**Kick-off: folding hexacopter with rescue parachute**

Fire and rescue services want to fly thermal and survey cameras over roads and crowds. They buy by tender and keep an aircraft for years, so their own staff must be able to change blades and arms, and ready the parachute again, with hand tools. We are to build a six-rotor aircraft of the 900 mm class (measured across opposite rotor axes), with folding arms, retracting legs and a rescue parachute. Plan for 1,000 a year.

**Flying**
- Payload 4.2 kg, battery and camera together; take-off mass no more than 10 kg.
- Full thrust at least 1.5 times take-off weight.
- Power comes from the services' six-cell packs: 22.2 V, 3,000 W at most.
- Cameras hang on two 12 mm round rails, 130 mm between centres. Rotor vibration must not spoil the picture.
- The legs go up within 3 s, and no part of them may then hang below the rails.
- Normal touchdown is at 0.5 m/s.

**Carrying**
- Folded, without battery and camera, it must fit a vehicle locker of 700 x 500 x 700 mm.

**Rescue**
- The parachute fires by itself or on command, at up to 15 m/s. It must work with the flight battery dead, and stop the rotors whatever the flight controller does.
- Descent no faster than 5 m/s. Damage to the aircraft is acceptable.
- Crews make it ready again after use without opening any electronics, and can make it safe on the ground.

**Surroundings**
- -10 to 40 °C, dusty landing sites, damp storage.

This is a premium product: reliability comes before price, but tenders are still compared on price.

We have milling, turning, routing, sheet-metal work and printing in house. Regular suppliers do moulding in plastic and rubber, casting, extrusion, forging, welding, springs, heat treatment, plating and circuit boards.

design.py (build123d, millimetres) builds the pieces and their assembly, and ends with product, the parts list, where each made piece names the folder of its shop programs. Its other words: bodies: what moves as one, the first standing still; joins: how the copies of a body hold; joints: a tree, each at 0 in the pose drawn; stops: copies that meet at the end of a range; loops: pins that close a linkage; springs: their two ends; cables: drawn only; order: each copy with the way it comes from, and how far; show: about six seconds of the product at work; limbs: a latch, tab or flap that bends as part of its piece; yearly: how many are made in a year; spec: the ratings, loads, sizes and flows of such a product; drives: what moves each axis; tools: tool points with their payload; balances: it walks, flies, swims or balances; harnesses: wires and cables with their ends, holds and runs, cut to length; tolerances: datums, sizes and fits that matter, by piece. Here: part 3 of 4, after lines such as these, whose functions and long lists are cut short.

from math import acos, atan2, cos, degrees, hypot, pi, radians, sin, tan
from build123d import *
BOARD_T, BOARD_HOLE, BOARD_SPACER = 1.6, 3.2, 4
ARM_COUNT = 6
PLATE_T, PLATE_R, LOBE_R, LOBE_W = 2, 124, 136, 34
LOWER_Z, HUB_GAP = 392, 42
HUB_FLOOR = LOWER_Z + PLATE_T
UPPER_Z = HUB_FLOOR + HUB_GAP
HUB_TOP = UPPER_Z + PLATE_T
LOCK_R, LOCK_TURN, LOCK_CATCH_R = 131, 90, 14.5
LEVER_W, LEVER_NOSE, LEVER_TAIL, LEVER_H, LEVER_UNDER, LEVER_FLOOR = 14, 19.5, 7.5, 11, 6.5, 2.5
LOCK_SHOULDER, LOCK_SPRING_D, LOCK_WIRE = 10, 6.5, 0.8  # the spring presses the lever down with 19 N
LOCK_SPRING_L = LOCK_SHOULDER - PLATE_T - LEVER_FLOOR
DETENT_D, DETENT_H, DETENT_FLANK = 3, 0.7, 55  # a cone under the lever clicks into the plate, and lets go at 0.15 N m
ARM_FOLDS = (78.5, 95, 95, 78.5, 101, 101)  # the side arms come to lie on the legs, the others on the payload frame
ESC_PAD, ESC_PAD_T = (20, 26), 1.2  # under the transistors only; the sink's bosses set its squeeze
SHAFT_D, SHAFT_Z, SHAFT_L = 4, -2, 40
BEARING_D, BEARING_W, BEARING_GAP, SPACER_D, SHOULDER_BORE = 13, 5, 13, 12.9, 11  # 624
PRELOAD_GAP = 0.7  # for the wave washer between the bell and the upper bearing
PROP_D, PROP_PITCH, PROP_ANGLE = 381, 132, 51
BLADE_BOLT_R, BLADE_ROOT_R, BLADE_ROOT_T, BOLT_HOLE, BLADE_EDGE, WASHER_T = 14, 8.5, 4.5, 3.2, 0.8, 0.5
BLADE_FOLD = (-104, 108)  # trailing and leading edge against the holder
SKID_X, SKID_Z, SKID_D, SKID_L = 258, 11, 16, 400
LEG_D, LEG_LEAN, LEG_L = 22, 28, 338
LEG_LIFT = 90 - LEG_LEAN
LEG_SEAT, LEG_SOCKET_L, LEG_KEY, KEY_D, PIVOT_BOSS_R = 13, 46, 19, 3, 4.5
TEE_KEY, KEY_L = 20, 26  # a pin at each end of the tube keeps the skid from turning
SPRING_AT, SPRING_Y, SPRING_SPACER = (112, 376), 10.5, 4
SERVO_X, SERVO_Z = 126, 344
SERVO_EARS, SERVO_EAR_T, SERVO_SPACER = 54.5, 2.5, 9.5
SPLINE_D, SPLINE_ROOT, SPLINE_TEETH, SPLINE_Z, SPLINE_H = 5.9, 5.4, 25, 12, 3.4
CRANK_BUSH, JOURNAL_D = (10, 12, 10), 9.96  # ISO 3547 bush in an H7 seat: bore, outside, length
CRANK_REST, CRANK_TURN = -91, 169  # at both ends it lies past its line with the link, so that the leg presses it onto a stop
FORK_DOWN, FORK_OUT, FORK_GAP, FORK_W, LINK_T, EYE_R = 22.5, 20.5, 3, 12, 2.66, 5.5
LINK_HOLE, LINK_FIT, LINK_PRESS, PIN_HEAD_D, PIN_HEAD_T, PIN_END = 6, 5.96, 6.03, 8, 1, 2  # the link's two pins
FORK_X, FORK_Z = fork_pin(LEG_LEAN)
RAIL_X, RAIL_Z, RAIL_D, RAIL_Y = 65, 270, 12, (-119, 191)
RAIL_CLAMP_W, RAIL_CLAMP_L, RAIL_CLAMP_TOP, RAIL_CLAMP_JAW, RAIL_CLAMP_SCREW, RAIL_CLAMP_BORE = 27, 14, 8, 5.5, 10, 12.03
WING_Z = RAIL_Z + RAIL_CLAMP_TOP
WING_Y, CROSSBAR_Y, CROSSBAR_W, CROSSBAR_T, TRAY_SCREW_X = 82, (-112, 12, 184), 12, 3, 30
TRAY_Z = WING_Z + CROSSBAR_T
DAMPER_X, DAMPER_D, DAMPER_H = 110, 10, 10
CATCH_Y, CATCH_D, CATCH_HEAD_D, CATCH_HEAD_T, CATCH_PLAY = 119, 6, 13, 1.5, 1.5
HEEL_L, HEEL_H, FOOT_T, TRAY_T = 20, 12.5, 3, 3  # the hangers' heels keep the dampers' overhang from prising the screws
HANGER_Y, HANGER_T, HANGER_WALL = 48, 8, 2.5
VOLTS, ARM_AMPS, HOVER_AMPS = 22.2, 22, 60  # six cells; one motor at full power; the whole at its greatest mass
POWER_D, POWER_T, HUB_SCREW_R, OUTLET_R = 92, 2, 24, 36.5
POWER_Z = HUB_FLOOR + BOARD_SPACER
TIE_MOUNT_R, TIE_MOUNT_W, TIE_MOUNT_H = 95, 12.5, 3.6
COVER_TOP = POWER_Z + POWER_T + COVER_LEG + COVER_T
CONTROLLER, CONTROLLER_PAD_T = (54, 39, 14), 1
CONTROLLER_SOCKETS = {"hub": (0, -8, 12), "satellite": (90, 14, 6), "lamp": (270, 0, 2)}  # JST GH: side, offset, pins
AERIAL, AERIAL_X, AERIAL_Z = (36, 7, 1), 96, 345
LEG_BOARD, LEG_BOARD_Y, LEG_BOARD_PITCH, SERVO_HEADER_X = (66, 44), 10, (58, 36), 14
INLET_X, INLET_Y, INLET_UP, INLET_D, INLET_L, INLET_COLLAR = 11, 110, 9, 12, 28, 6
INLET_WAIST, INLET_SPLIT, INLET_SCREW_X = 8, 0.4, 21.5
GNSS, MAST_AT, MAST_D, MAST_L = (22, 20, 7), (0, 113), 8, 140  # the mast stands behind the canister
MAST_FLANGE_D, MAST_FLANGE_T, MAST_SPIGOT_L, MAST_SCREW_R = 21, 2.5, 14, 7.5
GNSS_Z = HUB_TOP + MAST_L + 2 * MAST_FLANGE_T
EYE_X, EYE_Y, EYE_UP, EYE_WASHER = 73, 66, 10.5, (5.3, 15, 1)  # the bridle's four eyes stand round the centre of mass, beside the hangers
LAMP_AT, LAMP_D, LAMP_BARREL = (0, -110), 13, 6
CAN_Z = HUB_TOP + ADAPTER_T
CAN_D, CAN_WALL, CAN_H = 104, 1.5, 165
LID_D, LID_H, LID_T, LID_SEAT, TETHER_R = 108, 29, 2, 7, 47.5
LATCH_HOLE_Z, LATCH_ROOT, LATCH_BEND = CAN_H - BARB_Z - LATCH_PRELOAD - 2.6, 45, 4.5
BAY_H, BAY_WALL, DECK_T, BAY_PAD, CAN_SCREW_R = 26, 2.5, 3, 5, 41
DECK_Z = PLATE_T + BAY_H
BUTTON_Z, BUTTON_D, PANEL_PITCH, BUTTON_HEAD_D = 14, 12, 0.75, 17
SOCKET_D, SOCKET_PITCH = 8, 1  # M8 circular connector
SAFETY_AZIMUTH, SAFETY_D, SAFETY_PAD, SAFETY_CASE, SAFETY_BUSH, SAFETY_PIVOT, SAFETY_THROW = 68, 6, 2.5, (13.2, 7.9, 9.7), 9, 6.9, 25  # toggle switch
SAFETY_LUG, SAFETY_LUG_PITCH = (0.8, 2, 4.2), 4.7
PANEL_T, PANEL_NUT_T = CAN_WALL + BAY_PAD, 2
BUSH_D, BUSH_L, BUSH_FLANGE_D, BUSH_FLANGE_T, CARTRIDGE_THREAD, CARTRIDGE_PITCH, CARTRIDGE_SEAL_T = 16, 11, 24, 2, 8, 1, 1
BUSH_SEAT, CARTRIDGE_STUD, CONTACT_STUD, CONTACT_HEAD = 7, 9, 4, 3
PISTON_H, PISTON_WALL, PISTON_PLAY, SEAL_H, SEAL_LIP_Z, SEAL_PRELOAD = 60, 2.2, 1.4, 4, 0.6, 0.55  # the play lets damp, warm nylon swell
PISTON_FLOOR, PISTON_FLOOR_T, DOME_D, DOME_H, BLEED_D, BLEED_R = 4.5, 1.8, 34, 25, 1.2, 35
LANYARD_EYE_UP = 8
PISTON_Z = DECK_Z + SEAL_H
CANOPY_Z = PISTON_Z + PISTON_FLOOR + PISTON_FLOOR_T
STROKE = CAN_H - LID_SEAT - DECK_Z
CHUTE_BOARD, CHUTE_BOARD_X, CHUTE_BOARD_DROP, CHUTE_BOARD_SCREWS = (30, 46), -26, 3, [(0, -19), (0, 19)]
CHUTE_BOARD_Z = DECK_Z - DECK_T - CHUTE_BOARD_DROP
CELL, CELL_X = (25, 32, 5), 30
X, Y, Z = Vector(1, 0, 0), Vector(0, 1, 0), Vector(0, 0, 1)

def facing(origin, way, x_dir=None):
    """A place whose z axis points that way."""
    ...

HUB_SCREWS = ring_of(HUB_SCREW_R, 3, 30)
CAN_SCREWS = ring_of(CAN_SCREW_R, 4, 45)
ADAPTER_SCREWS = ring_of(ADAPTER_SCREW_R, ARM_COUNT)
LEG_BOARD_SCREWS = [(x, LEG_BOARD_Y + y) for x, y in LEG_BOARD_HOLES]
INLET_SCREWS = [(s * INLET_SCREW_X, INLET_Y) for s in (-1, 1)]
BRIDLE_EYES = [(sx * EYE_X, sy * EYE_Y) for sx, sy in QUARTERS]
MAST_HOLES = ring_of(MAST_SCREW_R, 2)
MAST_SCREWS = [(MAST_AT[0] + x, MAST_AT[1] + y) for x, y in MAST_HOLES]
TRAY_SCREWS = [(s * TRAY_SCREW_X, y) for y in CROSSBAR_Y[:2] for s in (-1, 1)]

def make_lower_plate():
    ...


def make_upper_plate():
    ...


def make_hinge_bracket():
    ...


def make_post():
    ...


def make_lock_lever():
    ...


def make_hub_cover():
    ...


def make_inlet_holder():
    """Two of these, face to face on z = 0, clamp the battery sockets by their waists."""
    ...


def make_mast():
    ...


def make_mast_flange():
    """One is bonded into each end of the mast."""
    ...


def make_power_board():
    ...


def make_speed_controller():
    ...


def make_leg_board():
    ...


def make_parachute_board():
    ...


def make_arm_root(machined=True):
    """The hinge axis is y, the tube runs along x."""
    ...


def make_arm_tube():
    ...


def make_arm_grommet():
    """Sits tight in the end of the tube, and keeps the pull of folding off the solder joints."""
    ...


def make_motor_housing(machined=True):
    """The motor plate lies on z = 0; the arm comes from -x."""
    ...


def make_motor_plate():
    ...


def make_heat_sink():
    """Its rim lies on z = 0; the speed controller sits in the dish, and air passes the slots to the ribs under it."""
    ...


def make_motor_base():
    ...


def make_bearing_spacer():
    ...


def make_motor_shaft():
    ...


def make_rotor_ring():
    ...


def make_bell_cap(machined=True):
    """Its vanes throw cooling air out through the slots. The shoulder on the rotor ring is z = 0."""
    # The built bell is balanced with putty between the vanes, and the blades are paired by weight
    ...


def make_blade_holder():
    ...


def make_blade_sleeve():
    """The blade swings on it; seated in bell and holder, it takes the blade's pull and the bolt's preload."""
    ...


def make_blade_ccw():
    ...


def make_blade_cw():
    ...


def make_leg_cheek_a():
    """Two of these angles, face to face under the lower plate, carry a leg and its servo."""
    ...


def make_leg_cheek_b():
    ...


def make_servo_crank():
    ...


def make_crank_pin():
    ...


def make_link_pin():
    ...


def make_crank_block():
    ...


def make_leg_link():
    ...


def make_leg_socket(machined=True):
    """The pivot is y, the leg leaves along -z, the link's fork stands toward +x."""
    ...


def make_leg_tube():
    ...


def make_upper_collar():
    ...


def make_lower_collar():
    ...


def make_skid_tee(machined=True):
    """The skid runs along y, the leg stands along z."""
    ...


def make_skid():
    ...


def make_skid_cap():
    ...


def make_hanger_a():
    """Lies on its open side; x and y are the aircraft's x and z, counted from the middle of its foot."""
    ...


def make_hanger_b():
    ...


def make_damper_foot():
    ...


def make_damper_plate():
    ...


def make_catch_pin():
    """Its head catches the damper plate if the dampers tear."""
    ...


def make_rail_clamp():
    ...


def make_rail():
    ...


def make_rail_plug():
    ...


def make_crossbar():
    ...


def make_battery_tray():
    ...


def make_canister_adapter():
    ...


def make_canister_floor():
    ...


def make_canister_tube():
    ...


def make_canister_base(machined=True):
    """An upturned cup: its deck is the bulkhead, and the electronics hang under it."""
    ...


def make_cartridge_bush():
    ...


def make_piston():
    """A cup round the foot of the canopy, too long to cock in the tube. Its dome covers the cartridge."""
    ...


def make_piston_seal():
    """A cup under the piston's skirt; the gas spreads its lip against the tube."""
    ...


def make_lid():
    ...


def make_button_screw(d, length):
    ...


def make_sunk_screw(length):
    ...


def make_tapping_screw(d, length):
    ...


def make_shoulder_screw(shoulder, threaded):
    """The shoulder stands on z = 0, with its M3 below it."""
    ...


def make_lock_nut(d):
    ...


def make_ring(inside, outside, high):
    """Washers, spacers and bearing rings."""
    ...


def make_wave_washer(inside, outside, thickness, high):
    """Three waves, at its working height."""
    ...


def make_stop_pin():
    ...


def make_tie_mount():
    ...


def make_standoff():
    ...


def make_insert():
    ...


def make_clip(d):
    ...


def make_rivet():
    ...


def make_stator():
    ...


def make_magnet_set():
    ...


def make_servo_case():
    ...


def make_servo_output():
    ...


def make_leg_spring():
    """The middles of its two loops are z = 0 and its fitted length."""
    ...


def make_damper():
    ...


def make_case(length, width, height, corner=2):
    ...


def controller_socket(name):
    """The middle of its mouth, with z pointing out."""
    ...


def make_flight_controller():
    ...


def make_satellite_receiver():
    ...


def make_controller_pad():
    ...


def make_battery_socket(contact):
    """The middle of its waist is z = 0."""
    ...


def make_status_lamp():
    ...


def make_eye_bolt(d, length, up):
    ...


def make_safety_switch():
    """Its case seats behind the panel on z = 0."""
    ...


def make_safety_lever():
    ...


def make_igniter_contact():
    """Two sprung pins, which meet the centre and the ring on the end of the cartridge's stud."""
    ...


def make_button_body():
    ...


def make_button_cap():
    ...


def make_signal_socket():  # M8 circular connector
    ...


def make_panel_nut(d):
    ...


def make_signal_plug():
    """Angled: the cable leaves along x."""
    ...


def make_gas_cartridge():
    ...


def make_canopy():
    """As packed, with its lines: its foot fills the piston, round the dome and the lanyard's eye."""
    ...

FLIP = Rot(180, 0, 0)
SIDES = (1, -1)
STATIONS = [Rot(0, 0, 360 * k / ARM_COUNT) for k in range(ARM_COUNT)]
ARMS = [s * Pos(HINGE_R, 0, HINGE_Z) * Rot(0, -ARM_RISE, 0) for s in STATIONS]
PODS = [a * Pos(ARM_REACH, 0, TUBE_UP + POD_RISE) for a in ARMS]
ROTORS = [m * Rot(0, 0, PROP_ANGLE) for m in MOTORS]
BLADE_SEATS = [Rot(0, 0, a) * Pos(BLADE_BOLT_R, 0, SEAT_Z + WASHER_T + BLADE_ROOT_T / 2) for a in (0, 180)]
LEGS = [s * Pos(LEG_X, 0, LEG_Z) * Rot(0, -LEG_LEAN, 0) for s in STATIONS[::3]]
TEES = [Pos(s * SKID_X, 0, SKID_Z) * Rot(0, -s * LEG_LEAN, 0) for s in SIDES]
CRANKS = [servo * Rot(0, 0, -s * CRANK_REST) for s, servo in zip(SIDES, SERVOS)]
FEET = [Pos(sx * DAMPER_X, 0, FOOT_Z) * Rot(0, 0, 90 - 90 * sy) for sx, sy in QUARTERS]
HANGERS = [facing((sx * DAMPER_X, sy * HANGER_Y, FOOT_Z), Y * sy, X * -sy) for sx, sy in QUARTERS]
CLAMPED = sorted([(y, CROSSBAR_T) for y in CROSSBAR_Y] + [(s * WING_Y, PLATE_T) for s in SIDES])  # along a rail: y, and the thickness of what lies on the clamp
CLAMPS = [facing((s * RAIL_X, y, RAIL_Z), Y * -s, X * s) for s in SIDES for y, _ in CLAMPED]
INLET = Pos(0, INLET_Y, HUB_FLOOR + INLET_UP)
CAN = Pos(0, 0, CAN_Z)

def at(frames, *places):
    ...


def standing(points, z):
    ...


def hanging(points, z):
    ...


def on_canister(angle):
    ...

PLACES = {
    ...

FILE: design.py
    "Catch screw": at(FEET, *hanging([(0, CATCH_Y)], -FOOT_T)),
    "Damper plate": at(FEET[:2], Pos(0, 0, DAMPER_H)) + at(FEET[2:], Pos(0, 0, DAMPER_H + PLATE_T) * Rot(0, 180, 0)),
    "Rail clamp": CLAMPS,
    "Clamp screw": [clamp * facing((s * RAIL_CLAMP_SCREW, RAIL_CLAMP_TOP + t, 0), Y) for clamp, (_, t) in zip(CLAMPS, 2 * CLAMPED) for s in SIDES],
    "Rail": [facing((s * RAIL_X, RAIL_Y[0], RAIL_Z), Y) for s in SIDES],
    "Rail plug": [facing((s * RAIL_X, y, RAIL_Z), way) for s in SIDES for y, way in zip(RAIL_Y, (-Y, Y))],
    "Crossbar": [Pos(0, y, WING_Z) for y in CROSSBAR_Y],
    "Battery tray": [Pos(0, 0, TRAY_Z)],
    "Tray screw": standing(TRAY_SCREWS, TRAY_Z + TRAY_T),
    "Tray nut": hanging(TRAY_SCREWS, WING_Z),
    "Tie mount": at(STATIONS, Pos(TIE_MOUNT_R, 0, HUB_FLOOR)),
    "Power board": [Pos(0, 0, POWER_Z)],
    "Hub spacer": standing(HUB_SCREWS, HUB_FLOOR),
    "Hub cover": [Pos(0, 0, POWER_Z + POWER_T)],
    "Hub screw": hanging(HUB_SCREWS, LOWER_Z),
    "Controller pad": [Pos(0, 0, COVER_TOP)],
    "Flight controller": [Pos(0, 0, COVER_TOP + CONTROLLER_PAD_T)],
    "Leg board": hanging([(0, LEG_BOARD_Y)], LOWER_Z - BOARD_SPACER),
    "Leg board spacer": hanging(LEG_BOARD_SCREWS, LOWER_Z),
    "Leg board screw": standing(LEG_BOARD_SCREWS, HUB_FLOOR),
    "Leg board nut": hanging(LEG_BOARD_SCREWS, LOWER_Z - BOARD_SPACER - BOARD_T),
    "Inlet holder": [INLET * FLIP, INLET],
    "Inlet screw": standing(INLET_SCREWS, HUB_FLOOR + 2 * INLET_UP),
    "Inlet nut": hanging(INLET_SCREWS, LOWER_Z),
    "Plus socket": [INLET * facing((INLET_X, 0, 0), Y, -X)],
    "Minus socket": [INLET * facing((-INLET_X, 0, 0), Y, -X)],
    "Status lamp": standing([LAMP_AT], HUB_TOP),
    "Mast": standing([MAST_AT], HUB_TOP + MAST_FLANGE_T),
    "Mast flange": standing([MAST_AT], HUB_TOP) + hanging([MAST_AT], GNSS_Z),
    "Mast screw": standing(MAST_SCREWS, HUB_TOP + MAST_FLANGE_T),
    "Mast nut": hanging(MAST_SCREWS, UPPER_Z),
    "Satellite receiver": standing([MAST_AT], GNSS_Z),
    "Receiver screw": hanging(MAST_SCREWS, GNSS_Z - MAST_FLANGE_T),
    "Aerial": [facing((s * AERIAL_X, HANGER_Y + HANGER_T, AERIAL_Z), Y, feed) for s, feed in zip(SIDES, (Z, X))],  # one upright and one level, on the backs of the rear hangers
    "Bridle eye": [Pos(x, y, HUB_FLOOR) * Rot(0, 0, degrees(atan2(y, x)) + 90) for x, y in BRIDLE_EYES],
    "Bridle washer": hanging(BRIDLE_EYES, LOWER_Z),
    "Bridle nut": hanging(BRIDLE_EYES, LOWER_Z - EYE_WASHER[2]),
    "Canister adapter": [Pos(0, 0, HUB_TOP)],
    "Adapter screw": hanging(ADAPTER_SCREWS, UPPER_Z),
    "Canister floor": [CAN],
    "Canister screw": hanging(CAN_SCREWS, HUB_TOP),
    "Canister insert": hanging(CAN_SCREWS, CAN_Z + PLATE_T),
    "Canister base": [CAN * Pos(0, 0, PLATE_T)],
    "Canister tube": [CAN * Pos(0, 0, PLATE_T)],
    "Button body": [on_canister(270)],
    "Button cap": [on_canister(270)],
    "Signal socket": [on_canister(90)],
    "Button nut": [on_canister(270) * Pos(0, 0, -PANEL_T) * Rot(180, 0, 0)],
    "Socket nut": [on_canister(90) * Pos(0, 0, -PANEL_T) * Rot(180, 0, 0)],
    "Signal plug": [on_canister(90)],
    "Safety switch": [on_canister(SAFETY_AZIMUTH) * Pos(0, 0, -CAN_WALL - SAFETY_PAD)],
    "Safety lever": [on_canister(SAFETY_AZIMUTH) * Pos(0, 0, -CAN_WALL - SAFETY_PAD)],
    "Safety nut": [on_canister(SAFETY_AZIMUTH)],
    "Parachute board": hanging([(CHUTE_BOARD_X, 0)], CAN_Z + CHUTE_BOARD_Z),
    "Parachute board screw": hanging([(CHUTE_BOARD_X + x, y) for x, y in CHUTE_BOARD_SCREWS], CAN_Z + CHUTE_BOARD_Z - BOARD_T),
    "Backup cell": hanging([(CELL_X, 0)], CAN_Z + DECK_Z - DECK_T),
    "Cartridge bush": [CAN * Pos(0, 0, DECK_Z)],
    "Igniter contact": [CAN * Pos(0, 0, DECK_Z - BUSH_L)],
    "Cartridge seal": [CAN * Pos(0, 0, DECK_Z + BUSH_FLANGE_T)],
    "Gas cartridge": [CAN * Pos(0, 0, DECK_Z + BUSH_FLANGE_T + CARTRIDGE_SEAL_T)],
    "Piston seal": [CAN * Pos(0, 0, DECK_Z)],
    "Piston": [CAN * Pos(0, 0, PISTON_Z)],
    "Lanyard eye": [CAN * Pos(0, 0, PISTON_Z + DOME_H)],
    "Lanyard nut": [CAN * Pos(0, 0, PISTON_Z + DOME_H - PISTON_FLOOR_T) * FLIP],
    "Canopy": [CAN * Pos(0, 0, CANOPY_Z)],
    "Lid": [CAN * Pos(0, 0, CAN_H)],
}


def copies(piece, shape):
    return [place * shape for place in PLACES[piece]]


if __name__ == "__main__":
    assembly = Compound(children=[
        *copies("Lower plate", make_lower_plate()),  # Lower plate
        *copies("Upper plate", make_upper_plate()),  # Upper plate
        *copies("Hinge bracket", make_hinge_bracket()),  # Hinge bracket
        *copies("Post", make_post()),  # Post
        *copies("Lower screw", make_button_screw(3, 8)),  # Lower screw
        *copies("Upper screw", make_button_screw(3, 8)),  # Upper screw
        *copies("Lock lever", make_lock_lever()),  # Lock lever
        *copies("Lock spring", make_ring(LOCK_SPRING_D - 2 * LOCK_WIRE, LOCK_SPRING_D, LOCK_SPRING_L)),  # Lock spring
        *copies("Lock screw", make_shoulder_screw(LOCK_SHOULDER, 7)),  # Lock screw
        *copies("Hinge screw", make_shoulder_screw(30, 5)),  # Hinge screw
        *copies("Hinge nut", make_lock_nut(3)),  # Hinge nut
        *copies("Arm root", make_arm_root()),  # Arm root
        *copies("Arm tube", make_arm_tube()),  # Arm tube
        *copies("Arm grommet", make_arm_grommet()),  # Arm grommet
        *copies("Motor housing", make_motor_housing()),  # Motor housing
        *copies("Rivet", make_rivet()),  # Rivet
        *copies("Motor plate", make_motor_plate()),  # Motor plate
        *copies("Heat sink", make_heat_sink()),  # Heat sink
        *copies("Thermal pad", make_case(*ESC_PAD, ESC_PAD_T, 1)),  # Thermal pad
        *copies("Speed controller", make_speed_controller()),  # Speed controller
        *copies("Heat sink screw", make_tapping_screw(2.9, 13)),  # Heat sink screw
        *copies("Pod screw", make_tapping_screw(2.9, 9.5)),  # Pod screw
        *copies("Motor screw", make_button_screw(3, 6)),  # Motor screw
        *copies("Motor base", make_motor_base()),  # Motor base
        *copies("Stator", make_stator()),  # Stator
        *copies("Bearing outer ring", make_ring(7.4, BEARING_D, BEARING_W)),  # Bearing outer ring
        *copies("Bearing inner ring", make_ring(SHAFT_D, 6.9, BEARING_W)),  # Bearing inner ring
        *copies("Bearing spacer", make_bearing_spacer()),  # Bearing spacer
        *copies("Motor shaft", make_motor_shaft()),  # Motor shaft
        *copies("Shaft clip", make_clip(SHAFT_D)),  # Shaft clip
        *copies("Bearing wave washer", make_wave_washer(4.1, 6.8, 0.1, PRELOAD_GAP)),  # Bearing wave washer
        *copies("Rotor ring", make_rotor_ring()),  # Rotor ring
        *copies("Magnet set", make_magnet_set()),  # Magnet set
        *copies("Bell cap", make_bell_cap()),  # Bell cap
        *copies("Blade holder", make_blade_holder()),  # Blade holder
        *copies("Blade sleeve", make_blade_sleeve()),  # Blade sleeve
        *copies("Blade washer", make_ring(5.3, 10, WASHER_T)),  # Blade washer
        *copies("Blade wave washer", make_wave_washer(5.3, 10, 0.15, WASHER_T)),  # Blade wave washer
        *copies("Blade bolt", make_button_screw(3, 16)),  # Blade bolt
        *copies("Blade CCW", make_blade_ccw()),  # Blade CCW
        *copies("Blade CW", make_blade_cw()),  # Blade CW
        *copies("Leg cheek A", make_leg_cheek_a()),  # Leg cheek A
        *copies("Leg cheek B", make_leg_cheek_b()),  # Leg cheek B
        *copies("Leg base screw", make_button_screw(3, 10)),  # Leg base screw
        *copies("Leg base nut", make_lock_nut(3)),  # Leg base nut
        *copies("Servo case", make_servo_case()),  # Servo case
        *copies("Servo output", make_servo_output()),  # Servo output
        *copies("Servo washer", make_ring(3.2, 7, WASHER_T)),  # Servo washer
        *copies("Servo screw", make_button_screw(3, 20)),  # Servo screw
        *copies("Servo spacer", make_ring(3.2, 6, SERVO_SPACER)),  # Servo spacer
        *copies("Crank block", make_crank_block()),  # Crank block
        *copies("Block screw", make_button_screw(3, 8)),  # Block screw
        *copies("Crank bush", make_ring(*CRANK_BUSH)),  # Crank bush
        *copies("Stop pin", make_stop_pin()),  # Stop pin
        *copies("Servo crank", make_servo_crank()),  # Servo crank
        *copies("Crank washer", make_ring(3.2, 7, WASHER_T)),  # Crank washer
        *copies("Crank screw", make_button_screw(3, 5)),  # Crank screw
        *copies("Crank pin", make_crank_pin()),  # Crank pin
        *copies("Crank clip", make_clip(LINK_HOLE)),  # Crank clip
        *copies("Leg link", make_leg_link()),  # Leg link
        *copies("Spring spacer", make_ring(6.4, 10, SPRING_SPACER)),  # Spring spacer

        *copies("Link pin", make_link_pin()),  # Link pin
        *copies("Link clip", make_clip(LINK_HOLE)),  # Link clip
        *copies("Leg pin", make_shoulder_screw(35, 5)),  # Leg pin
        *copies("Leg pin nut", make_lock_nut(3)),  # Leg pin nut
        *copies("Leg spring", make_leg_spring()),  # Leg spring
        *copies("Leg socket", make_leg_socket()),  # Leg socket
        *copies("Leg key", make_ring(1.8, KEY_D, KEY_L)),  # Leg key
        *copies("Leg tube", make_leg_tube()),  # Leg tube
        *copies("Upper collar", make_upper_collar()),  # Upper collar
        *copies("Lower collar", make_lower_collar()),  # Lower collar
        *copies("Skid tee", make_skid_tee()),  # Skid tee
        *copies("Pinch screw", make_button_screw(3, 16)),  # Pinch screw
        *copies("Pinch nut", make_lock_nut(3)),  # Pinch nut
        *copies("Skid", make_skid()),  # Skid
        *copies("Skid cap", make_skid_cap()),  # Skid cap
        *copies("Hanger A", make_hanger_a()),  # Hanger A
        *copies("Hanger B", make_hanger_b()),  # Hanger B
        *copies("Hanger screw", make_tapping_screw(2.9, 13)),  # Hanger screw
        *copies("Damper foot", make_damper_foot()),  # Damper foot
        *copies("Foot screw", make_tapping_screw(2.9, 13)),  # Foot screw
        *copies("Damper", make_damper()),  # Damper
        *copies("Lower damper screw", make_button_screw(3, 6)),  # Lower damper screw
        *copies("Upper damper screw", make_button_screw(3, 5)),  # Upper damper screw
        *copies("Catch pin", make_catch_pin()),  # Catch pin
        *copies("Catch screw", make_button_screw(3, 8)),  # Catch screw
        *copies("Damper plate", make_damper_plate()),  # Damper plate
        *copies("Rail clamp", make_rail_clamp()),  # Rail clamp
        *copies("Clamp screw", make_button_screw(3, 16)),  # Clamp screw
        *copies("Rail", make_rail()),  # Rail
        *copies("Rail plug", make_rail_plug()),  # Rail plug
        *copies("Crossbar", make_crossbar()),  # Crossbar
        *copies("Battery tray", make_battery_tray()),  # Battery tray
        *copies("Tray screw", make_sunk_screw(12)),  # Tray screw
        *copies("Tray nut", make_lock_nut(3)),  # Tray nut
        *copies("Tie mount", make_tie_mount()),  # Tie mount
        *copies("Power board", make_power_board()),  # Power board
        *copies("Hub spacer", make_ring(3.2, 6, BOARD_SPACER)),  # Hub spacer
        *copies("Hub cover", make_hub_cover()),  # Hub cover
        *copies("Hub screw", make_tapping_screw(2.9, 16)),  # Hub screw
        *copies("Controller pad", make_controller_pad()),  # Controller pad
        *copies("Flight controller", make_flight_controller()),  # Flight controller
        *copies("Leg board", make_leg_board()),  # Leg board
        *copies("Leg board spacer", make_standoff()),  # Leg board spacer
        *copies("Leg board screw", make_button_screw(3, 12)),  # Leg board screw
        *copies("Leg board nut", make_lock_nut(3)),  # Leg board nut
        *copies("Inlet holder", make_inlet_holder()),  # Inlet holder
        *copies("Inlet screw", make_button_screw(3, 25)),  # Inlet screw
        *copies("Inlet nut", make_lock_nut(3)),  # Inlet nut
        *copies("Plus socket", make_battery_socket(7)),  # Plus socket
        *copies("Minus socket", make_battery_socket(6)),  # Minus socket
        *copies("Status lamp", make_status_lamp()),  # Status lamp
        *copies("Mast", make_mast()),  # Mast
        *copies("Mast flange", make_mast_flange()),  # Mast flange
        *copies("Mast screw", make_button_screw(3, 10)),  # Mast screw
        *copies("Mast nut", make_lock_nut(3)),  # Mast nut
        *copies("Satellite receiver", make_satellite_receiver()),  # Satellite receiver
        *copies("Receiver screw", make_button_screw(3, 6)),  # Receiver screw
        *copies("Aerial", make_case(*AERIAL, 1)),  # Aerial
        *copies("Bridle eye", make_eye_bolt(5, 12, EYE_UP)),  # Bridle eye
        *copies("Bridle washer", make_ring(*EYE_WASHER)),  # Bridle washer
        *copies("Bridle nut", make_lock_nut(5)),  # Bridle nut
        *copies("Canister adapter", make_canister_adapter()),  # Canister adapter
        *copies("Adapter screw", make_button_screw(3, 5)),  # Adapter screw
        *copies("Canister floor", make_canister_floor()),  # Canister floor
        *copies("Canister screw", make_button_screw(4, 10)),  # Canister screw
        *copies("Canister insert", make_insert()),  # Canister insert
        *copies("Canister base", make_canister_base()),  # Canister base
        *copies("Canister tube", make_canister_tube()),  # Canister tube
        *copies("Button body", make_button_body()),  # Button body
        *copies("Button cap", make_button_cap()),  # Button cap
        *copies("Signal socket", make_signal_socket()),  # Signal socket
        *copies("Button nut", make_panel_nut(BUTTON_D)),  # Button nut
        *copies("Socket nut", make_panel_nut(SOCKET_D)),  # Socket nut
        *copies("Signal plug", make_signal_plug()),  # Signal plug
        *copies("Safety switch", make_safety_switch()),  # Safety switch
        *copies("Safety lever", make_safety_lever()),  # Safety lever
        *copies("Safety nut", make_panel_nut(SAFETY_D)),  # Safety nut
        *copies("Parachute board", make_parachute_board()),  # Parachute board
        *copies("Parachute board screw", make_tapping_screw(2.2, 6)),  # Parachute board screw
        *copies("Backup cell", make_case(*CELL)),  # Backup cell
        *copies("Cartridge bush", make_cartridge_bush()),  # Cartridge bush
        *copies("Igniter contact", make_igniter_contact()),  # Igniter contact
        *copies("Cartridge seal", make_ring(8.2, 12, CARTRIDGE_SEAL_T)),  # Cartridge seal
        *copies("Gas cartridge", make_gas_cartridge()),  # Gas cartridge
        *copies("Piston seal", make_piston_seal()),  # Piston seal
        *copies("Piston", make_piston()),  # Piston
        *copies("Lanyard eye", make_eye_bolt(3, 8, LANYARD_EYE_UP)),  # Lanyard eye
        *copies("Lanyard nut", make_lock_nut(3)),  # Lanyard nut
        *copies("Canopy", make_canopy()),  # Canopy
        *copies("Lid", make_lid()),  # Lid
    ])


# ---------------------------------------------------------------- the product

LAMINATE = "phenolic laminate"
NYLON, ALLOY, EXTRUSION, SHEET, CASTING = "PA6-GF30", "aluminium 6061-T6", "aluminium 6063-T6", "aluminium 5052-H32", "aluminium A380"
CARBON, BLACK, GREY, RED, ANODISED, BRIGHT, BLACKENED = "#141414 plastic", "black plastic", "#303336 plastic", "#a3222e plastic", "black anodised", "aluminium", "blackened steel"
MADE = [
    (LAMINATE, CARBON, ["Lower plate", "Upper plate", "Motor plate", "Damper foot", "Damper plate", "Crossbar", "Battery tray", "Canister floor", "Arm tube", "Skid", "Rail", "Canister tube", "Mast"]),
    ("FR4", CARBON, ["Leg tube"]),  # glass-epoxy tube, which bears a landing on one skid
    (NYLON, RED, ["Lock lever", "Arm root", "Motor housing", "Upper collar", "Lower collar", "Skid tee"]),
    (NYLON, BLACK, ["Leg socket", "Hanger A", "Hanger B", "Hub cover", "Inlet holder", "Canister base", "Piston", "Lid"]),
    (NYLON, GREY, ["Blade CCW", "Blade CW"]),
    ("rubber EPDM", "dark grey rubber", ["Skid cap", "Rail plug", "Arm grommet", "Piston seal"]),
    (EXTRUSION, ANODISED, ["Hinge bracket", "Rail clamp"]),
    (ALLOY, ANODISED, ["Motor base", "Crank block", "Mast flange"]),
    ("aluminium 7075-T6", ANODISED, ["Servo crank"]),
    (ALLOY, BRIGHT, ["Post", "Catch pin", "Blade holder", "Bearing spacer", "Cartridge bush"]),
    (SHEET, ANODISED, ["Leg cheek A", "Leg cheek B", "Leg link"]),
    (SHEET, "red anodised", ["Canister adapter"]),
    (CASTING, BRIGHT, ["Heat sink"]),
    (CASTING, "black paint", ["Bell cap"]),
    ("mild steel S235", "black paint", ["Rotor ring"]),
    ("stainless steel 420", "stainless steel", ["Motor shaft", "Crank pin", "Link pin"]),
    ("stainless steel 303", "stainless steel", ["Blade sleeve"]),
    ("FR4", "black", ["Power board", "Speed controller", "Leg board", "Parachute board"]),
]
STANDARD = {  # screws in metal threads without a lock nut go in with medium threadlocker, which no join lists
    "ISO7380 M3x5": ["Crank screw", "Adapter screw"],
    "ISO7380 M3x6": ["Motor screw", "Lower damper screw", "Receiver screw"],
    "ISO7380 M3x8": ["Lower screw", "Upper screw", "Block screw", "Catch screw"],
    "ISO7380 M3x10": ["Leg base screw", "Mast screw"],
    "ISO7380 M3x12": ["Leg board screw"],
    "ISO7380 M3x16": ["Blade bolt", "Pinch screw", "Clamp screw"],
    "ISO7380 M3x20": ["Servo screw"],
    "ISO7380 M3x25": ["Inlet screw"],
    "ISO10642 M3x12": ["Tray screw"],
    "ISO7380 M4x10": ["Canister screw"],
    "TAPPING 2.2x6": ["Parachute board screw"],
    "TAPPING 2.9x9.5": ["Pod screw"],
    "TAPPING 2.9x13": ["Heat sink screw", "Hanger screw", "Foot screw"],
    "TAPPING 2.9x16": ["Hub screw"],
    "ISO10511 M3": ["Hinge nut", "Leg base nut", "Leg pin nut", "Pinch nut", "Tray nut", "Leg board nut", "Inlet nut", "Mast nut", "Lanyard nut"],
    "ISO7040 M5": ["Bridle nut"],
    "ISO7089 M3": ["Servo washer", "Crank washer"],
    "DIN6799 3.2": ["Shaft clip"],
    "DIN6799 5": ["Crank clip", "Link clip"],
}
MOTOR_KIT = "frameless outrunner motor kit 4114, 24 slots, 22 poles, 400 rpm/V, 22.2 V, 500 W"
SERVO = "low-profile servo 40 x 20 x 27, digital, metal gears, 180 deg, 6 V, 2 N m"
BUTTON = "panel push button 12 mm, momentary, ring lit 3 V, 2 A"
TOGGLE = "miniature toggle switch, bush M6 x 0.75 without nut, SPDT on-on, 3 A 30 V"


def thread(male, d, pitch, start, end, place=(0, 0)):
    return {"male": male, "d": d, "pitch": pitch, "from": [*place, start], "to": [*place, end]}


def unit(name, material, finish, grams, *threads):
    return {"bought": name, "material": material, "finish": finish, "grams": grams, "threads": list(threads)}


def shoulder_screw(length, threaded=5):
    return unit(f"shoulder screw 4 x {length}, M3 x {threaded}, 12.9", "alloy steel 12.9", BLACKENED, round(1 + length / 10, 1), thread(True, 3, 0.5, 0, -threaded))


BOUGHT = {
    **{piece: {"bought": name, "finish": BLACKENED} for name, pieces in STANDARD.items() for piece in pieces},
    "Upper damper screw": {"bought": "ISO7380 M3x5", "finish": "stainless steel"},
    "Lock spring": unit("compression spring 0.8 x 6.5 x 8, closed and ground ends, 7.5 N/mm", "spring steel", BLACKENED, 0.35),
    "Blade washer": unit("ptfe washer M5, 5.3 x 10 x 0.5", "ptfe", "white plastic", 0.06),
    "Blade wave washer": {**unit("wave spring washer 5.3 x 10 x 0.15, for 5 mm shaft, 25 N", "spring steel", BLACKENED, 0.07), "flexible": True},
    "Bearing wave washer": {**unit("wave spring washer 4.1 x 6.8 x 0.1, for 4 mm shaft, 10 N", "spring steel", BLACKENED, 0.02), "flexible": True},
    "Canister insert": {"bought": "INSERT M4x6"},
    "Bearing outer ring": {"bought": "BEARING 624"},
    "Bearing inner ring": {"bought": "BEARING 624"},
    "Lock screw": shoulder_screw(LOCK_SHOULDER, 7),
    "Hinge screw": shoulder_screw(30),
    "Leg pin": shoulder_screw(35),
    "Rivet": {**unit("blind rivet 2.4 x 6, dome, aluminium, grip 2 to 4", "aluminium AlMg3.5", ANODISED, 0.15), "set": True},
    "Leg key": {**unit("slotted spring pin ISO 8752 3 x 26", "spring steel", BLACKENED, 0.86), "flexible": True},
    "Hub spacer": unit("round spacer M3 x 4, bore 3.2, outside 6, nylon", "pa6", BLACK, 0.09),
    "Leg board spacer": unit("hexagon standoff M3 x 4, threaded through, brass", "brass", "nickel", 0.7, thread(False, 3, 0.5, 0, BOARD_SPACER)),
    "Stator": unit(MOTOR_KIT, "laminated silicon steel, wound with copper", "copper", 72),
    "Magnet set": unit(MOTOR_KIT, "neodymium magnets", "nickel", 20),
    "Thermal pad": unit("soft silicone thermal pad 20 x 26 x 1.5, 3 W/mK", "silicone", "grey rubber", 1.8),  # drawn as squeezed, by a fifth
    "Servo case": unit(SERVO, "pa6, glass-filled", BLACK, 58.8),
    "Servo output": unit(SERVO, "brass", "brass", 1.2, thread(False, 3, 0.5, SPLINE_Z + SPLINE_H, SPLINE_Z + SPLINE_H - 5.3)),
    "Leg spring": unit("extension spring 0.9 x 8 x 40, with loops, 0.6 N/mm", "spring steel", BLACKENED, 3.6),
    "Spring spacer": unit("round spacer M6 x 4, bore 6.4, outside 10, nylon", "pa6", BLACK, 0.21),
    "Servo spacer": unit("aluminium round spacer M3 x 9.5, plain, outside 6", "aluminium", ANODISED, 0.52),
    "Crank bush": unit("wrapped composite bush 10 x 12 x 10", "steel, lined with bronze and PTFE", "zinc steel", 2.4),
    "Stop pin": unit("hardened dowel pin 3 m6 x 12, steel, ISO 8734", "bearing steel 100Cr6", "steel", 0.66),
    "Tie mount": unit("self-adhesive cable tie mount 12.5 x 12.5, nylon", "pa66", BLACK, 0.3),
    "Cartridge seal": unit("flat sealing ring DIN 7603 8 x 12 x 1, copper, for M8", "copper, annealed", "copper", 0.54),
    "Damper": unit("silicone vibration damper 10 x 10 M3, two tapped holes", "silicone", "black rubber", 1.8, thread(False, 3, 0.5, 0, 4), thread(False, 3, 0.5, DAMPER_H, DAMPER_H - 4)),
    "Flight controller": unit("multirotor flight controller with inertial unit, barometer and radio receiver, two U.FL aerial sockets, 5 V 3 W", "aluminium", ANODISED, 52),
    "Aerial": unit("self-adhesive 2.4 GHz dipole aerial 36 x 7, with coax lead", "polyimide on foam tape", BLACK, 0.5),
    "Controller pad": unit("double-sided foam tape 50 x 35 x 1", "foam", "black foam", 0.4),
    "Satellite receiver": unit("GNSS receiver with compass, 5 V 0.3 W", "abs", BLACK, 8, *[thread(False, 3, 0.5, 0, 4.5, hole) for hole in MAST_HOLES]),
    "Status lamp": unit("status lamp, LED, 5 V 0.2 W", "pc", "#1c2fb0 plastic", 1.5),
    "Plus socket": unit("AS150 anti-spark battery connector, 7 mm, 150 A", "pa6, with a gold-plated contact", RED, 9),
    "Minus socket": unit("XT150 battery connector, 6 mm, 150 A", "pa6, with a gold-plated contact", BLACK, 7),
    "Bridle eye": unit("eye bolt M5 x 12, 50 kg, steel C15E", "steel", BLACKENED, 9, thread(True, 5, 0.8, 0, -12)),
    "Bridle washer": unit("large or penny washer ISO7093 M5, 15 x 1, zinc steel", "steel", BLACKENED, 1.2),
    "Lanyard eye": unit("eye bolt M3 x 8, stainless A2", "stainless steel 304", "stainless steel", 3.5, thread(True, 3, 0.5, 0, -8)),
    "Safety switch": unit(TOGGLE, "brass and thermoset plastic", "nickel", 3.1, thread(True, SAFETY_D, PANEL_PITCH, 0.5, SAFETY_BUSH)),
    "Safety lever": unit(TOGGLE, "brass", "chrome", 0.9),
    "Safety nut": unit("thin panel nut M6x0.75, hexagon 8, 2 thick, brass", "brass", "nickel", 0.5, thread(False, SAFETY_D, PANEL_PITCH, 0, PANEL_NUT_T)),
    "Igniter contact": unit("two-pole spring contact M8 x 1, 3 A", "brass, gold-plated pins in pa66", "nickel", 3, thread(True, CARTRIDGE_THREAD, CARTRIDGE_PITCH, 0, CONTACT_STUD)),
    "Button body": unit(BUTTON, "stainless steel 304", "stainless steel", 6, thread(True, BUTTON_D, PANEL_PITCH, 0, -10)),
    "Button cap": unit(BUTTON, "pc", "#58aee0 plastic", 0.4),
    "Signal socket": unit("circular connector M8 B, 5 pins, panel, front mount, IP67, 30 V, 3 A", "brass, nickel plated", "nickel", 5, thread(True, SOCKET_D, PANEL_PITCH, 0, -10), thread(True, SOCKET_D, SOCKET_PITCH, 3, 10)),
    "Signal plug": unit("circular cable plug M8 B, 5 pins, angled, IP67, 30 V, 3 A", "pa66", BLACK, 6, thread(False, SOCKET_D, SOCKET_PITCH, 3.5, 11)),
    "Button nut": unit("thin panel nut M12x0.75, hexagon 14, 2 thick, brass", "brass", "nickel", 1.07, thread(False, BUTTON_D, PANEL_PITCH, 0, PANEL_NUT_T)),
    "Socket nut": unit("thin panel nut M8x0.75, hexagon 10, 2 thick, brass", "brass", "nickel", 0.69, thread(False, SOCKET_D, PANEL_PITCH, 0, PANEL_NUT_T)),
    "Backup cell": unit("lithium polymer pouch cell 502530, 3.7 V, 380 mAh, with thermistor on its protection board", "foil pouch, lithium polymer", "silver foil", 8),
    "Gas cartridge": unit("parachute gas cartridge M8 x 1, with electric igniter 2 ohm and end contacts", "stainless steel 304", "stainless steel", 28,
                          thread(True, CARTRIDGE_THREAD, CARTRIDGE_PITCH, 0, -CARTRIDGE_STUD)),
    "Canopy": unit("rescue parachute canopy 3.5 m with eight lines, packed", "fabric", "orange fabric", 330),
}


def named(*pieces, share=0, of=1):
    """The names of these pieces' copies: all, or one of so many equal shares."""
    return [f"{piece}-{n + 1}" for piece in pieces for n in range(len(PLACES[piece])) if n * of // len(PLACES[piece]) == share]


def point(frame, x=0, y=0, z=0):
    return [round(v, 3) for v in (frame * Pos(x, y, z)).position]


def way(frame, direction):
    return [round(v, 6) for v in (frame * Pos(direction)).position - frame.position]


def put(names, comes_from=None, travel=30, frame=Pos()):
    return {"put": names, "from": way(frame, comes_from), "travel": travel} if comes_from else {"put": names}


def hinge(name, on, frame, axis, **more):
    return {"name": name, "type": "hinge", "on": on, "moves": name, "at": point(frame), "axis": way(frame, axis), **more}


bodies = {"frame": named("Lower plate"), "piston": named("Piston", "Piston seal", "Lanyard eye", "Lanyard nut", "Canopy"), "lid": named("Lid"),
          "button": named("Button cap"), "safety": named("Safety lever")}
joins, joints, stops, loops, springs, drives = [], [], [], [], [], []
arm_steps, blade_steps, leg_steps = [], [], []
STOWED = {}

for k, (station, arm, pod, rotor) in enumerate(zip(STATIONS, ARMS, PODS, ROTORS)):
    n = k + 1

    def own(*pieces):
        return named(*pieces, share=k, of=ARM_COUNT)

    blades = named("Blade CW" if k % 2 else "Blade CCW", share=k // 2, of=ARM_COUNT // 2)
    bearings = list(zip(own("Bearing outer ring"), own("Bearing inner ring")))
    clips, washers, lock = own("Shaft clip"), own("Blade washer"), station * Pos(LOCK_R, 0, HUB_TOP)
    stowed = {f"lock {n}.turn": LOCK_TURN, f"rotor {n}": 90 - PROP_ANGLE, f"blade {n}a": 90, f"blade {n}b": -90}
    STOWED |= stowed
    bodies[f"lock {n}"] = own("Lock lever")
    bodies[f"arm {n}"] = own("Arm root", "Arm tube", "Arm grommet", "Motor housing", "Rivet", "Motor plate", "Heat sink", "Thermal pad", "Speed controller", "Heat sink screw",
                             "Pod screw", "Motor screw", "Motor base", "Stator", "Bearing outer ring", "Bearing spacer")
    bodies[f"rotor {n}"] = own("Motor shaft", "Bearing inner ring", "Bearing wave washer", "Shaft clip", "Rotor ring", "Magnet set", "Bell cap",
                               "Blade holder", "Blade sleeve", "Blade washer", "Blade wave washer", "Blade bolt")
    joins += [[*own(a, b), how] for a, b, how in (("Arm root", "Arm tube", "glue"), ("Motor housing", "Arm tube", "glue"), ("Stator", "Motor base", "glue"), ("Magnet set", "Rotor ring", "glue"),
                                                  ("Arm grommet", "Arm tube", "press"), ("Rotor ring", "Bell cap", "press"), ("Motor shaft", "Bell cap", "press"))]
    joins += [[clip, *own("Motor shaft"), "snap"] for clip in clips]
    joins += [[outer, *own("Motor base"), "press"] for outer, _ in bearings]  # the inner rings slide on the shaft, between the wave washer and the lower clip
    joints += [hinge(f"lock {n}", "frame", lock, Z, type="turn-slide", range={"turn": [0, LOCK_TURN], "slide": [0, DETENT_H]}, after={f"lock {n}.slide": DETENT_H},
                     holds_by=[*own("Lock lever"), "Upper plate-1"]),
               hinge(f"arm {n}", "frame", arm, Y, range=[0, ARM_FOLDS[k]], after=stowed, holds_by=own("Lock lever", "Arm root")),
               hinge(f"rotor {n}", f"arm {n}", rotor, Z)]
    stops += [{"joint": f"lock {n}.{move}", "at": end, "between": [*own("Lock lever"), "Upper plate-1"]} for move, end in (("turn", 0), ("turn", LOCK_TURN), ("slide", 0))]
    springs += [{"copy": f"Lock spring-{n}", "from": [f"lock {n}", point(lock, z=LEVER_FLOOR)], "to": ["frame", point(lock, z=LEVER_FLOOR + LOCK_SPRING_L)]}]
    stops += [{"joint": f"arm {n}", "at": 0, "between": own("Arm root", "Hinge bracket")}]
    drives += [{"joint": f"rotor {n}", "by": own("Stator", "Magnet set"), "rated": 0.5, "peak": 0.9, "speed": 53280}]
    for letter, blade, seat, washer in zip("ab", blades, BLADE_SEATS, washers[2:]):
        bodies[f"blade {n}{letter}"] = [blade]
        joints += [hinge(f"blade {n}{letter}", f"rotor {n}", rotor * seat, Z, range=sorted((-1) ** k * angle for angle in BLADE_FOLD), holds_by=[washer, blade])]
    arm_steps += [
        {"group": f"bell {n}", "steps": [  # the shaft is pressed in until its upper groove is level with the propeller's seat
            put(own("Bell cap")), *[put(own(piece), -Z, 45, pod) for piece in ("Motor shaft", "Rotor ring", "Magnet set")], put(clips[1:], -X, 30, rotor)]},
        {"group": f"motor {n}", "steps": [  # the bearings are pressed in by their outer rings, and the balanced bell slides in with its shaft
            put(own("Motor base")), put(list(bearings[0]), -Z, 30, pod), put(own("Bearing spacer"), -Z, 30, pod), put(list(bearings[1]), -Z, 30, pod), put(own("Stator"), Z, 45, pod),
            put(own("Bearing wave washer"), Z, 20, pod), put([f"@bell {n}"], Z, 45, pod), put(clips[:1], -X, 30, rotor), put(own("Motor plate"), -Z, 15, pod), put(own("Motor screw"), -Z, 15, pod)]},
        {"group": f"arm {n}", "steps": [
            put(own("Arm tube")), put(own("Arm grommet"), X, 20, arm), put(own("Arm root"), -X, 40, arm), put(own("Motor housing"), X, 40, arm),
            *[put([rivet], side, 15, arm) for rivet, side in zip(own("Rivet"), (Y, -Y, Z, -Z))],
            *[put(own(piece), -Z, 20, pod) for piece in ("Speed controller", "Thermal pad", "Heat sink", "Heat sink screw")],
            put([f"@motor {n}"], Z, 30, pod), put(own("Pod screw"), Z, 45, pod)]},  # the leads are soldered through the open top, and the motor closes it
        put([f"@arm {n}"], X, 30, station), put(own("Hinge screw"), Y, 40, station), put(own("Hinge nut"), -Y, 10, station)]
    blade_steps += [put(names, Z, 25, pod) for names in (own("Blade sleeve"), washers[:2], blades, washers[2:], own("Blade wave washer"), own("Blade holder"), own("Blade bolt"))]

for k, (side, s, leg, tee) in enumerate(zip(("right", "left"), SIDES, LEGS, TEES)):

    def own(*pieces):
        return named(*pieces, share=k, of=2)

    pivot_pin, spring_pin = own("Leg pin")
    bodies[f"{side} crank"] = own("Servo output", "Servo crank", "Crank washer", "Crank screw", "Crank pin", "Crank clip")
    bodies[f"{side} link"] = own("Leg link")
    bodies[f"{side} leg"] = own("Leg socket", "Link pin", "Link clip", "Spring spacer", "Leg key", "Leg tube", "Upper collar", "Lower collar", "Skid tee", "Pinch screw", "Pinch nut", "Skid", "Skid cap")
    joins += [[*own(a, b), how] for a, b, how in (("Leg socket", "Leg tube", "clamp"), ("Skid tee", "Leg tube", "clamp"),
                                                  ("Crank bush", "Crank block", "press"), ("Crank pin", "Servo crank", "press"), ("Crank clip", "Crank pin", "snap"), ("Link clip", "Link pin", "snap"),
                                                  ("Upper collar", "Leg tube", "glue"), ("Lower collar", "Leg tube", "glue"), ("Skid", "Skid tee", "glue"))]
    joins += [[key, fitting, "press"] for key, fitting in zip(own("Leg key"), own("Leg socket", "Skid tee"))]
    joins += [[cap, *own("Skid"), "press"] for cap in own("Skid cap")] + [[pin, *own("Crank block"), "press"] for pin in own("Stop pin")]
    joints += [hinge(f"{side} crank", "frame", Pos(s * SERVO_X, 0, SERVO_Z), Y * -s, range=[0, CRANK_TURN], lifted=True),
               hinge(f"{side} link", f"{side} crank", PLACES["Leg link"][k], Z),
               hinge(f"{side} leg", "frame", leg, -Y, range=[-0.25, LEG_LIFT], lifted=True)]  # it dips as the crank passes its dead centre
    stops += [{"joint": f"{side} crank", "at": angle, "between": [*own("Servo crank"), pin]} for angle, pin in zip((0, CRANK_TURN), own("Stop pin"))]
    loops += [{"between": [f"{side} link", f"{side} leg"], "at": point(leg, FORK_OUT, 0, -FORK_DOWN), "axis": [0, 1, 0]}]
    springs += [{"copy": own("Leg spring")[0], "from": [f"{side} leg", [s * FORK_X, SPRING_Y, FORK_Z]], "to": ["frame", [s * SPRING_AT[0], SPRING_Y, SPRING_AT[1]]]}]
    drives += [{"joint": f"{side} crank", "by": own("Servo case", "Servo output"), "rated": 0.6, "peak": 1.8, "speed": 100}]
    cheeks, base_screws = own("Leg cheek A", "Leg cheek B"), own("Leg base screw")
    keys, screws, nuts, caps = own("Leg key"), own("Pinch screw"), own("Pinch nut"), own("Skid cap")
    leg_steps += [
        put([cheeks[1 - k]], -Z), put(base_screws[k::2], -Z, 100),
        {"group": f"{side} crank", "steps": [put(own("Servo crank")), put(own("Crank pin"), -Y), put(own("Leg link"), Y), put(own("Crank clip"), -X, 15, CRANKS[k])]},
        {"group": f"{side} linkage", "steps": [put(own("Crank block")), put(own("Crank bush"), -Y), put(own("Stop pin"), Y), put([f"@{side} crank"], Y)]},
        put([f"@{side} linkage"], Y), put(own("Servo spacer"), -Y), put(own("Servo case", "Servo output"), -Y), put(own("Servo washer"), -Y), put(own("Servo screw"), -Y),
        put(own("Crank washer"), Y), put(own("Crank screw"), Y),
        put([cheeks[k]], Y), put(own("Block screw"), Y), put(base_screws[1 - k::2], -Z, 100), put(own("Leg base nut"), Z, 15),
        {"group": f"{side} leg", "steps": [
            put(own("Leg tube")), put(own("Leg socket"), Z, 40, leg), put(keys[:1], Y, 30, leg), put(screws[:1], Y, 25, leg), put(nuts[:1], -Y, 15, leg),
            put(own("Upper collar"), -Z, LEG_L, leg), put(own("Lower collar"), -Z, LEG_L, leg),
            put(own("Skid tee"), -Z, 30, leg), put(keys[1:], X, 30, tee), put(screws[1:], X, 25, tee), put(nuts[1:], -X, 15, tee),
            put(own("Skid"), Y, SKID_L), put(caps[:1], -Y, 40), put(caps[1:], Y, 40)]},
        put([f"@{side} leg"], -Z, 40), put([pivot_pin], Y, 45),
        put(own("Spring spacer"), Y), put(own("Leg spring"), X * s, 45), put(own("Link pin"), -Y), put(own("Link clip"), X * s, 15), put([spring_pin], Y, 45), put(own("Leg pin nut"), -Y, 10)]

AERIAL_HANGERS = ("Hanger B-1", "Hanger A-2")
LATCHES = {"right latch": LATCH_BEND, "left latch": LATCH_BEND}  # they hold the lid with 40 N; in a firing no hand opens them, their ramps do
joints += [
    {"name": "lid", "type": "slide", "on": "frame", "moves": "lid", "at": point(CAN, z=CAN_H), "axis": [0, 0, 1], "range": [0, STROKE + LID_H], "comes_out": True, "holds_by": "load", "after": LATCHES},
    {"name": "piston", "type": "slide", "on": "frame", "moves": "piston", "at": point(CAN, z=DECK_Z), "axis": [0, 0, 1], "range": [0, STROKE], "comes_out": True, "holds_by": "load",
     "after": {**LATCHES, "lid": STROKE + LID_H}},
    {"name": "button", "type": "slide", "on": "frame", "moves": "button", "at": point(on_canister(270)), "axis": [0, 1, 0], "range": [0, 1.5]},
    hinge("safety", "frame", PLACES["Safety lever"][0] * Pos(0, 0, SAFETY_PIVOT), -Y, range=[0, SAFETY_THROW]),
]
stops += [{"joint": "lid", "at": 0, "between": named("Lid", "Canister tube")}, {"joint": "piston", "at": 0, "between": named("Piston seal", "Canister base")}]
joins += [[*named(a, b), "glue"] for a, b in (
    ("Canister base", "Canister tube"), ("Cartridge bush", "Canister base"), ("Piston seal", "Piston"), ("Status lamp", "Upper plate"))]
joins += [[flange, "Mast-1", "glue"] for flange in named("Mast flange")]
joins += [[*named(a, b), "glue"] for a, b in (  # double-sided tape, which is peeled off to change them
    ("Backup cell", "Canister base"), ("Controller pad", "Hub cover"), ("Flight controller", "Controller pad"))]
joins += [[*pair, "glue"] for pair in zip(named("Aerial"), AERIAL_HANGERS)] + [[mount, "Lower plate-1", "glue"] for mount in named("Tie mount")]  # tape likewise
joins += [["Canopy-1", "Piston-1", "rests"]]  # it flies on and opens when the piston has thrown it
joins += [[insert, "Canister base-1", "press"] for insert in named("Canister insert")]  # knurled, and melted in
for k, rail in enumerate(named("Rail")):
    joins += [[clamp, rail, "clamp"] for clamp in named("Rail clamp", share=k, of=2)] + [[plug, rail, "press"] for plug in named("Rail plug", share=k, of=2)]


def each(pieces, comes_from, travel=20, frame=Pos()):
    """One step for each of these pieces, with all of its copies."""
    return [put(named(piece), comes_from, travel, frame) for piece in pieces]


order = [
    put(named("Lower plate")), *each(["Hinge bracket", "Post", "Tie mount", "Leg board screw"], Z),
    *each(["Lower screw", "Leg board spacer"], -Z),
    *[put(names, Z) for names in (["Inlet holder-1"], named("Plus socket", "Minus socket"), ["Inlet holder-2"], named("Inlet screw"))], *each(["Inlet nut"], -Z),
    *each(["Hub spacer", "Power board", "Hub cover"], Z, 50), *each(["Hub screw", "Leg board", "Leg board nut"], -Z),
    *leg_steps,
    *[put([hanger], Z, 30, place) for hanger, place in zip(named("Hanger B", "Hanger A"), HANGERS)], *each(["Hanger screw"], Z, 50), *each(["Aerial"], Y),
    *each(["Bridle eye"], Z), *each(["Bridle washer", "Bridle nut"], -Z),
    {"group": "payload frame", "steps": [
        put(named("Rail")), *[put(list(pair), Y, 320) for pair in zip(named("Rail clamp", of=2), named("Rail clamp", share=1, of=2))],
        put(named("Rail plug")[::2], -Y), put(named("Rail plug")[1::2], Y),
        *each(["Crossbar", "Damper plate", "Clamp screw", "Battery tray", "Tray screw"], Z), *each(["Tray nut", "Damper"], -Z), *each(["Upper damper screw"], Z)]},
    put(["@payload frame"], -Z, 60), *each(["Damper foot", "Foot screw", "Lower damper screw"], -Z), *each(["Catch pin"], Z), *each(["Catch screw"], -Z),
    *arm_steps,
    *each(["Controller pad", "Flight controller"], Z, 40),
    {"group": "canister", "steps": [
        put(named("Canister base")), *each(["Canister insert"], -Z), *each(["Cartridge bush"], Z), *each(["Igniter contact", "Parachute board", "Parachute board screw"], -Z, 30),
        *each(["Canister tube"], Z, 30), put(named("Button body", "Button cap"), -Y), put(named("Button nut"), Y, 12), put(named("Signal socket"), Y), put(named("Socket nut"), -Y, 12),
        {"put": named("Safety switch", "Safety lever"), "path": [way(PLACES["Safety switch"][0], move) for move in (Z * -SAFETY_BUSH, X * -1.2 - Z * 3, Z * -9)]},
        {"put": named("Safety nut"), "path": [way(on_canister(SAFETY_AZIMUTH), move) for move in (Z * 6, X * 3 + Z * 12)]},
        *each(["Backup cell", "Canister floor", "Canister adapter", "Canister screw"], -Z, 30)]},
    {"group": "mast", "steps": [put(["Mast flange-1"]), *each(["Mast"], Z), put(["Mast flange-2"], Z), *each(["Satellite receiver"], Z), *each(["Receiver screw"], -Z)]},
    {"group": "top", "steps": [
        put(named("Upper plate")), *each(["Status lamp"], Z), put(["@canister"], Z), put(["@mast"], Z), *each(["Mast screw"], Z), *each(["Adapter screw", "Mast nut"], -Z)]},
    put(["@top"], Z), put(named("Signal plug"), Y, 10), *each(["Upper screw", "Lock lever", "Lock spring", "Lock screw"], Z),
    *each(["Cartridge seal", "Gas cartridge"], Z, CAN_H),  # through the canister's mouth, with the switch on safe, as at every reloading
    {"group": "piston", "steps": [put(named("Piston")), *each(["Lanyard eye"], Z, PISTON_H), *each(["Lanyard nut", "Piston seal"], -Z, 30)]},
    put(["@piston"], Z, CAN_H), *each(["Canopy"], Z, CAN_H), *each(["Lid"], Z, 40),
    *blade_steps,
]


def spin(turns):
    """Neighbouring rotors turn opposite ways."""
    return {f"rotor {k + 1}": (-1) ** k * 360 * turns + 90 - PROP_ANGLE for k in range(ARM_COUNT)}


def levers(lift):
    return {f"lock {k + 1}.slide": lift for k in range(ARM_COUNT)}


def cranks(angle):
    return {"right crank": angle, "left crank": angle}


show = [
    {"move": spin(2) | {"safety": SAFETY_THROW}, "seconds": 0.7, "steady": True},
    {"move": spin(6) | cranks(CRANK_TURN), "seconds": 1.3, "steady": True},
    {"move": spin(9) | cranks(0), "seconds": 1.1, "steady": True},
    {"move": LATCHES, "seconds": 0.1},
    {"move": {"lid": STROKE + LID_H, "piston": STROKE - PISTON_H / 2}, "seconds": 0.6},
    {"move": {"lid": 0, "piston": 0, "safety": 0} | levers(DETENT_H), "seconds": 0.6},
    {"move": STOWED | spin(9) | dict.fromkeys(LATCHES, 0), "seconds": 0.7},
    {"move": {f"arm {k + 1}": fold for k, fold in enumerate(ARM_FOLDS)} | levers(0), "seconds": 1.2},
]

# Supply rails
#   VBAT   22.2 V, 60 A in hover, 135 A at full power: the flight battery, on the plus and minus sockets; pulling its plugs isolates everything;
#          the battery is the user's, and this rail has no fuse, since one that blew would stop all six rotors
#   +5V    2 A, step-down on the power board: throttle gate, the parachute's charger, flight controller, and through that satellite receiver and status lamp
#   VGEAR  22.2 V behind a 2 A fuse: leg board, whose step-down gives +6V, 3 A
#   CELL   3.7 V, backup cell: parachute board, button, sounder, and a pulse of 1.6 A for the igniter
# Motors: each on its own speed controller by "Phases"; power and throttle reach that by "Arm"; by its shunt and thermistor it keeps to 488 W, bursts included
# Leg servos: on the leg board by "Servo"; power and command reach that by "Gear"
# Radio: two aerials on the flight controller by "Aerial"; satellite receiver by "Satellite"
# Parachute: "Button" and "Cell" end on its board, and "Igniter" by way of the safety switch, which on safe cuts the igniter off and shorts it;
#          "Socket" and "Parachute" carry STOP to the power board, whose gate cuts all six throttles whatever the flight controller does
# All boards are conformally coated, which no process lists


def end(copy, by, frame, out=Z, row=X, **more):
    return {"on": copy, "by": by, "at": point(frame), "out": way(frame, out), "row": way(frame, row), **more}


def on_board(piece, ref, number=1, **more):
    return {"board": f"{piece}-{number}", "ref": ref, **more}


def on_controller(socket):
    return end("Flight controller-1", f"JST GH {CONTROLLER_SOCKETS[socket][2]}", PLACES["Flight controller"][0] * controller_socket(socket))


def lead(name, after, first, second, run, size, cores, amps, holds=None):
    """Wires from pin to like pin; cores are "net:colour"."""
    wires = [[net, f"a.{pin}", f"b.{pin}", f"{size} {colour}", amps if colour in ("red", "black", "brown") else 0.01] for pin, (net, colour) in enumerate((core.split(":") for core in cores.split()), 1)]
    return {"name": name, "after": after, "ends": {"a": first, "b": second}, "holds": holds or {}, "runs": [run], "wires": wires}


LINK_CORES = "+5V:red GND:black COMMAND:white STATUS:blue STOP:grey"
CONTROL_Z, BAY_Z = COVER_TOP + CONTROLLER_PAD_T + CONTROLLER[2] / 2, CAN_Z + BUTTON_Z
harnesses = [
    *[lead(f"Battery {pole.lower()}", "Power board-1", on_board("Power board", ref, out=[0, 1, 0]),
           end(f"{pole} socket-1", "solder", PLACES[f"{pole} socket"][0] * Pos(0, 0, -INLET_WAIST / 2 - INLET_COLLAR), -Z),
           ["a", 64, "b"], "AWG8 silicone", core, HOVER_AMPS) for pole, ref, core in (("Plus", "J16", "VBAT:red"), ("Minus", "J17", "GND:black"))],
    lead("Control", "Flight controller-1", on_board("Power board", "J13"), on_controller("hub"), {"via": ["a", 58, [55, -23, 412], "b"], "cover": "braid"}, "AWG28 silicone",
         "+5V:red GND:black GEAR:yellow SENSE:green MOTOR1:white MOTOR2:white MOTOR3:white MOTOR4:white MOTOR5:white MOTOR6:white COMMAND:grey STATUS:blue", 0.9),
    lead("Gear", "Leg board nut-4", on_board("Power board", "J14"), on_board("Leg board", "J1"), {"via": ["a", 75, [-57, -31, LOWER_Z + 1], [-54, -6, 383], "b"], "cover": "braid"}, "AWG26 silicone",
         "VGEAR:red GND:black GEAR:yellow", 0.8),
    lead("Satellite", "Mast nut-2", end("Satellite receiver-1", "lead", PLACES["Satellite receiver"][0] * Pos(0, -GNSS[1] / 2, GNSS[2] / 2), -Y), {**on_controller("satellite"), "after": "@top"},
         {"via": ["a", 55, [0, MAST_AT[1] - 19, GNSS_Z - 10], "high", 67, "low", 125, [-13, 92, HUB_TOP], [-14, 60, CONTROL_Z], "b"], "cover": "braid"}, "AWG28 silicone",
         "+5V:red RX:white TX:yellow SCL:blue SDA:green GND:black", 0.06,
         {name: {"tie": "Mast-1", "at": [0, MAST_AT[1] - MAST_D / 2 - 1.9, z], "along": [0, 0, -1]} for name, z in (("high", GNSS_Z - 40), ("low", HUB_TOP + 40))}),
    lead("Lamp", "@top", end("Status lamp-1", "lead", PLACES["Status lamp"][0] * Pos(0, 0, -4), -Z), on_controller("lamp"),
         {"via": ["a", 110, [0, -98, CONTROL_Z + 2], "b"], "cover": "sleeve"}, "AWG28 silicone", "LAMP:red GND:black", 0.04),
    {"name": "Parachute", "after": "Signal plug-1", "runs": [["a", 120, [-22, 74, 422], [-56, 44, 418], "b"]],
     "ends": {"a": end("Signal socket-1", "M8 5", on_canister(90) * Pos(11, 0, 27), X, Y, drawn="Signal plug-1"), "b": on_board("Power board", "J15")},
     "cables": [{"kind": "5x0.14 cable", "d": 4.2, "from": "a", "to": "b",
                 "cores": [[core.split(":")[0], str(pin), str(pin), core.split(":")[1], 0.2] for pin, core in enumerate(LINK_CORES.split(), 1)]}]},
    lead("Socket", "Socket nut-1", on_board("Parachute board", "J1"), end("Signal socket-1", "lead", on_canister(90) * Pos(0, 0, -10), -Z, Y), ["a", 40, "b"], "AWG28 silicone", LINK_CORES, 0.2),
    lead("Button", "Button nut-1", on_board("Parachute board", "J2"), end("Button body-1", "lead", on_canister(270) * Pos(0, 0, -16), -Z, Y), ["a", 32, "b"], "AWG28 silicone",
         "BUTTON:white GND:black RING:blue LIT:grey", 0.01),
    lead("Cell", "Backup cell-1", on_board("Parachute board", "BT1"), end("Backup cell-1", "lead", PLACES["Backup cell"][0] * Pos(-CELL[0] / 2, 12, CELL[2] - 1), -X, Y),
         ["a", 41, [0, -15, BAY_Z - 3], "b"], "AWG26 silicone", "CELL:red GND:black", 0.2),
    {"name": "Igniter", "after": "Safety nut-1", "runs": [["board", 45, "switch"], ["switch", 39, "contact"]],
     "ends": {"board": on_board("Parachute board", "J3"),  # JST XH: its plug and the cell's fit each other's socket in no way
              "switch": end("Safety switch-1", "solder", PLACES["Safety switch"][0] * Pos(0, 0, -SAFETY_CASE[2] - SAFETY_LUG[2]), -Z, pitch=SAFETY_LUG_PITCH),
              "contact": end("Igniter contact-1", "lead", PLACES["Igniter contact"][0] * Pos(0, 0, -CONTACT_HEAD), -Z)},
     "wires": [[net, start, finish, f"AWG26 silicone {colour}", 0.01] for net, start, finish, colour in (
         ("ARMED", "board.1", "switch.3", "yellow"), ("FIRED", "board.2", "switch.1", "violet"), ("IGNITER", "switch.2", "contact.1", "yellow"), ("FIRED", "switch.1", "contact.2", "violet"))]},
]
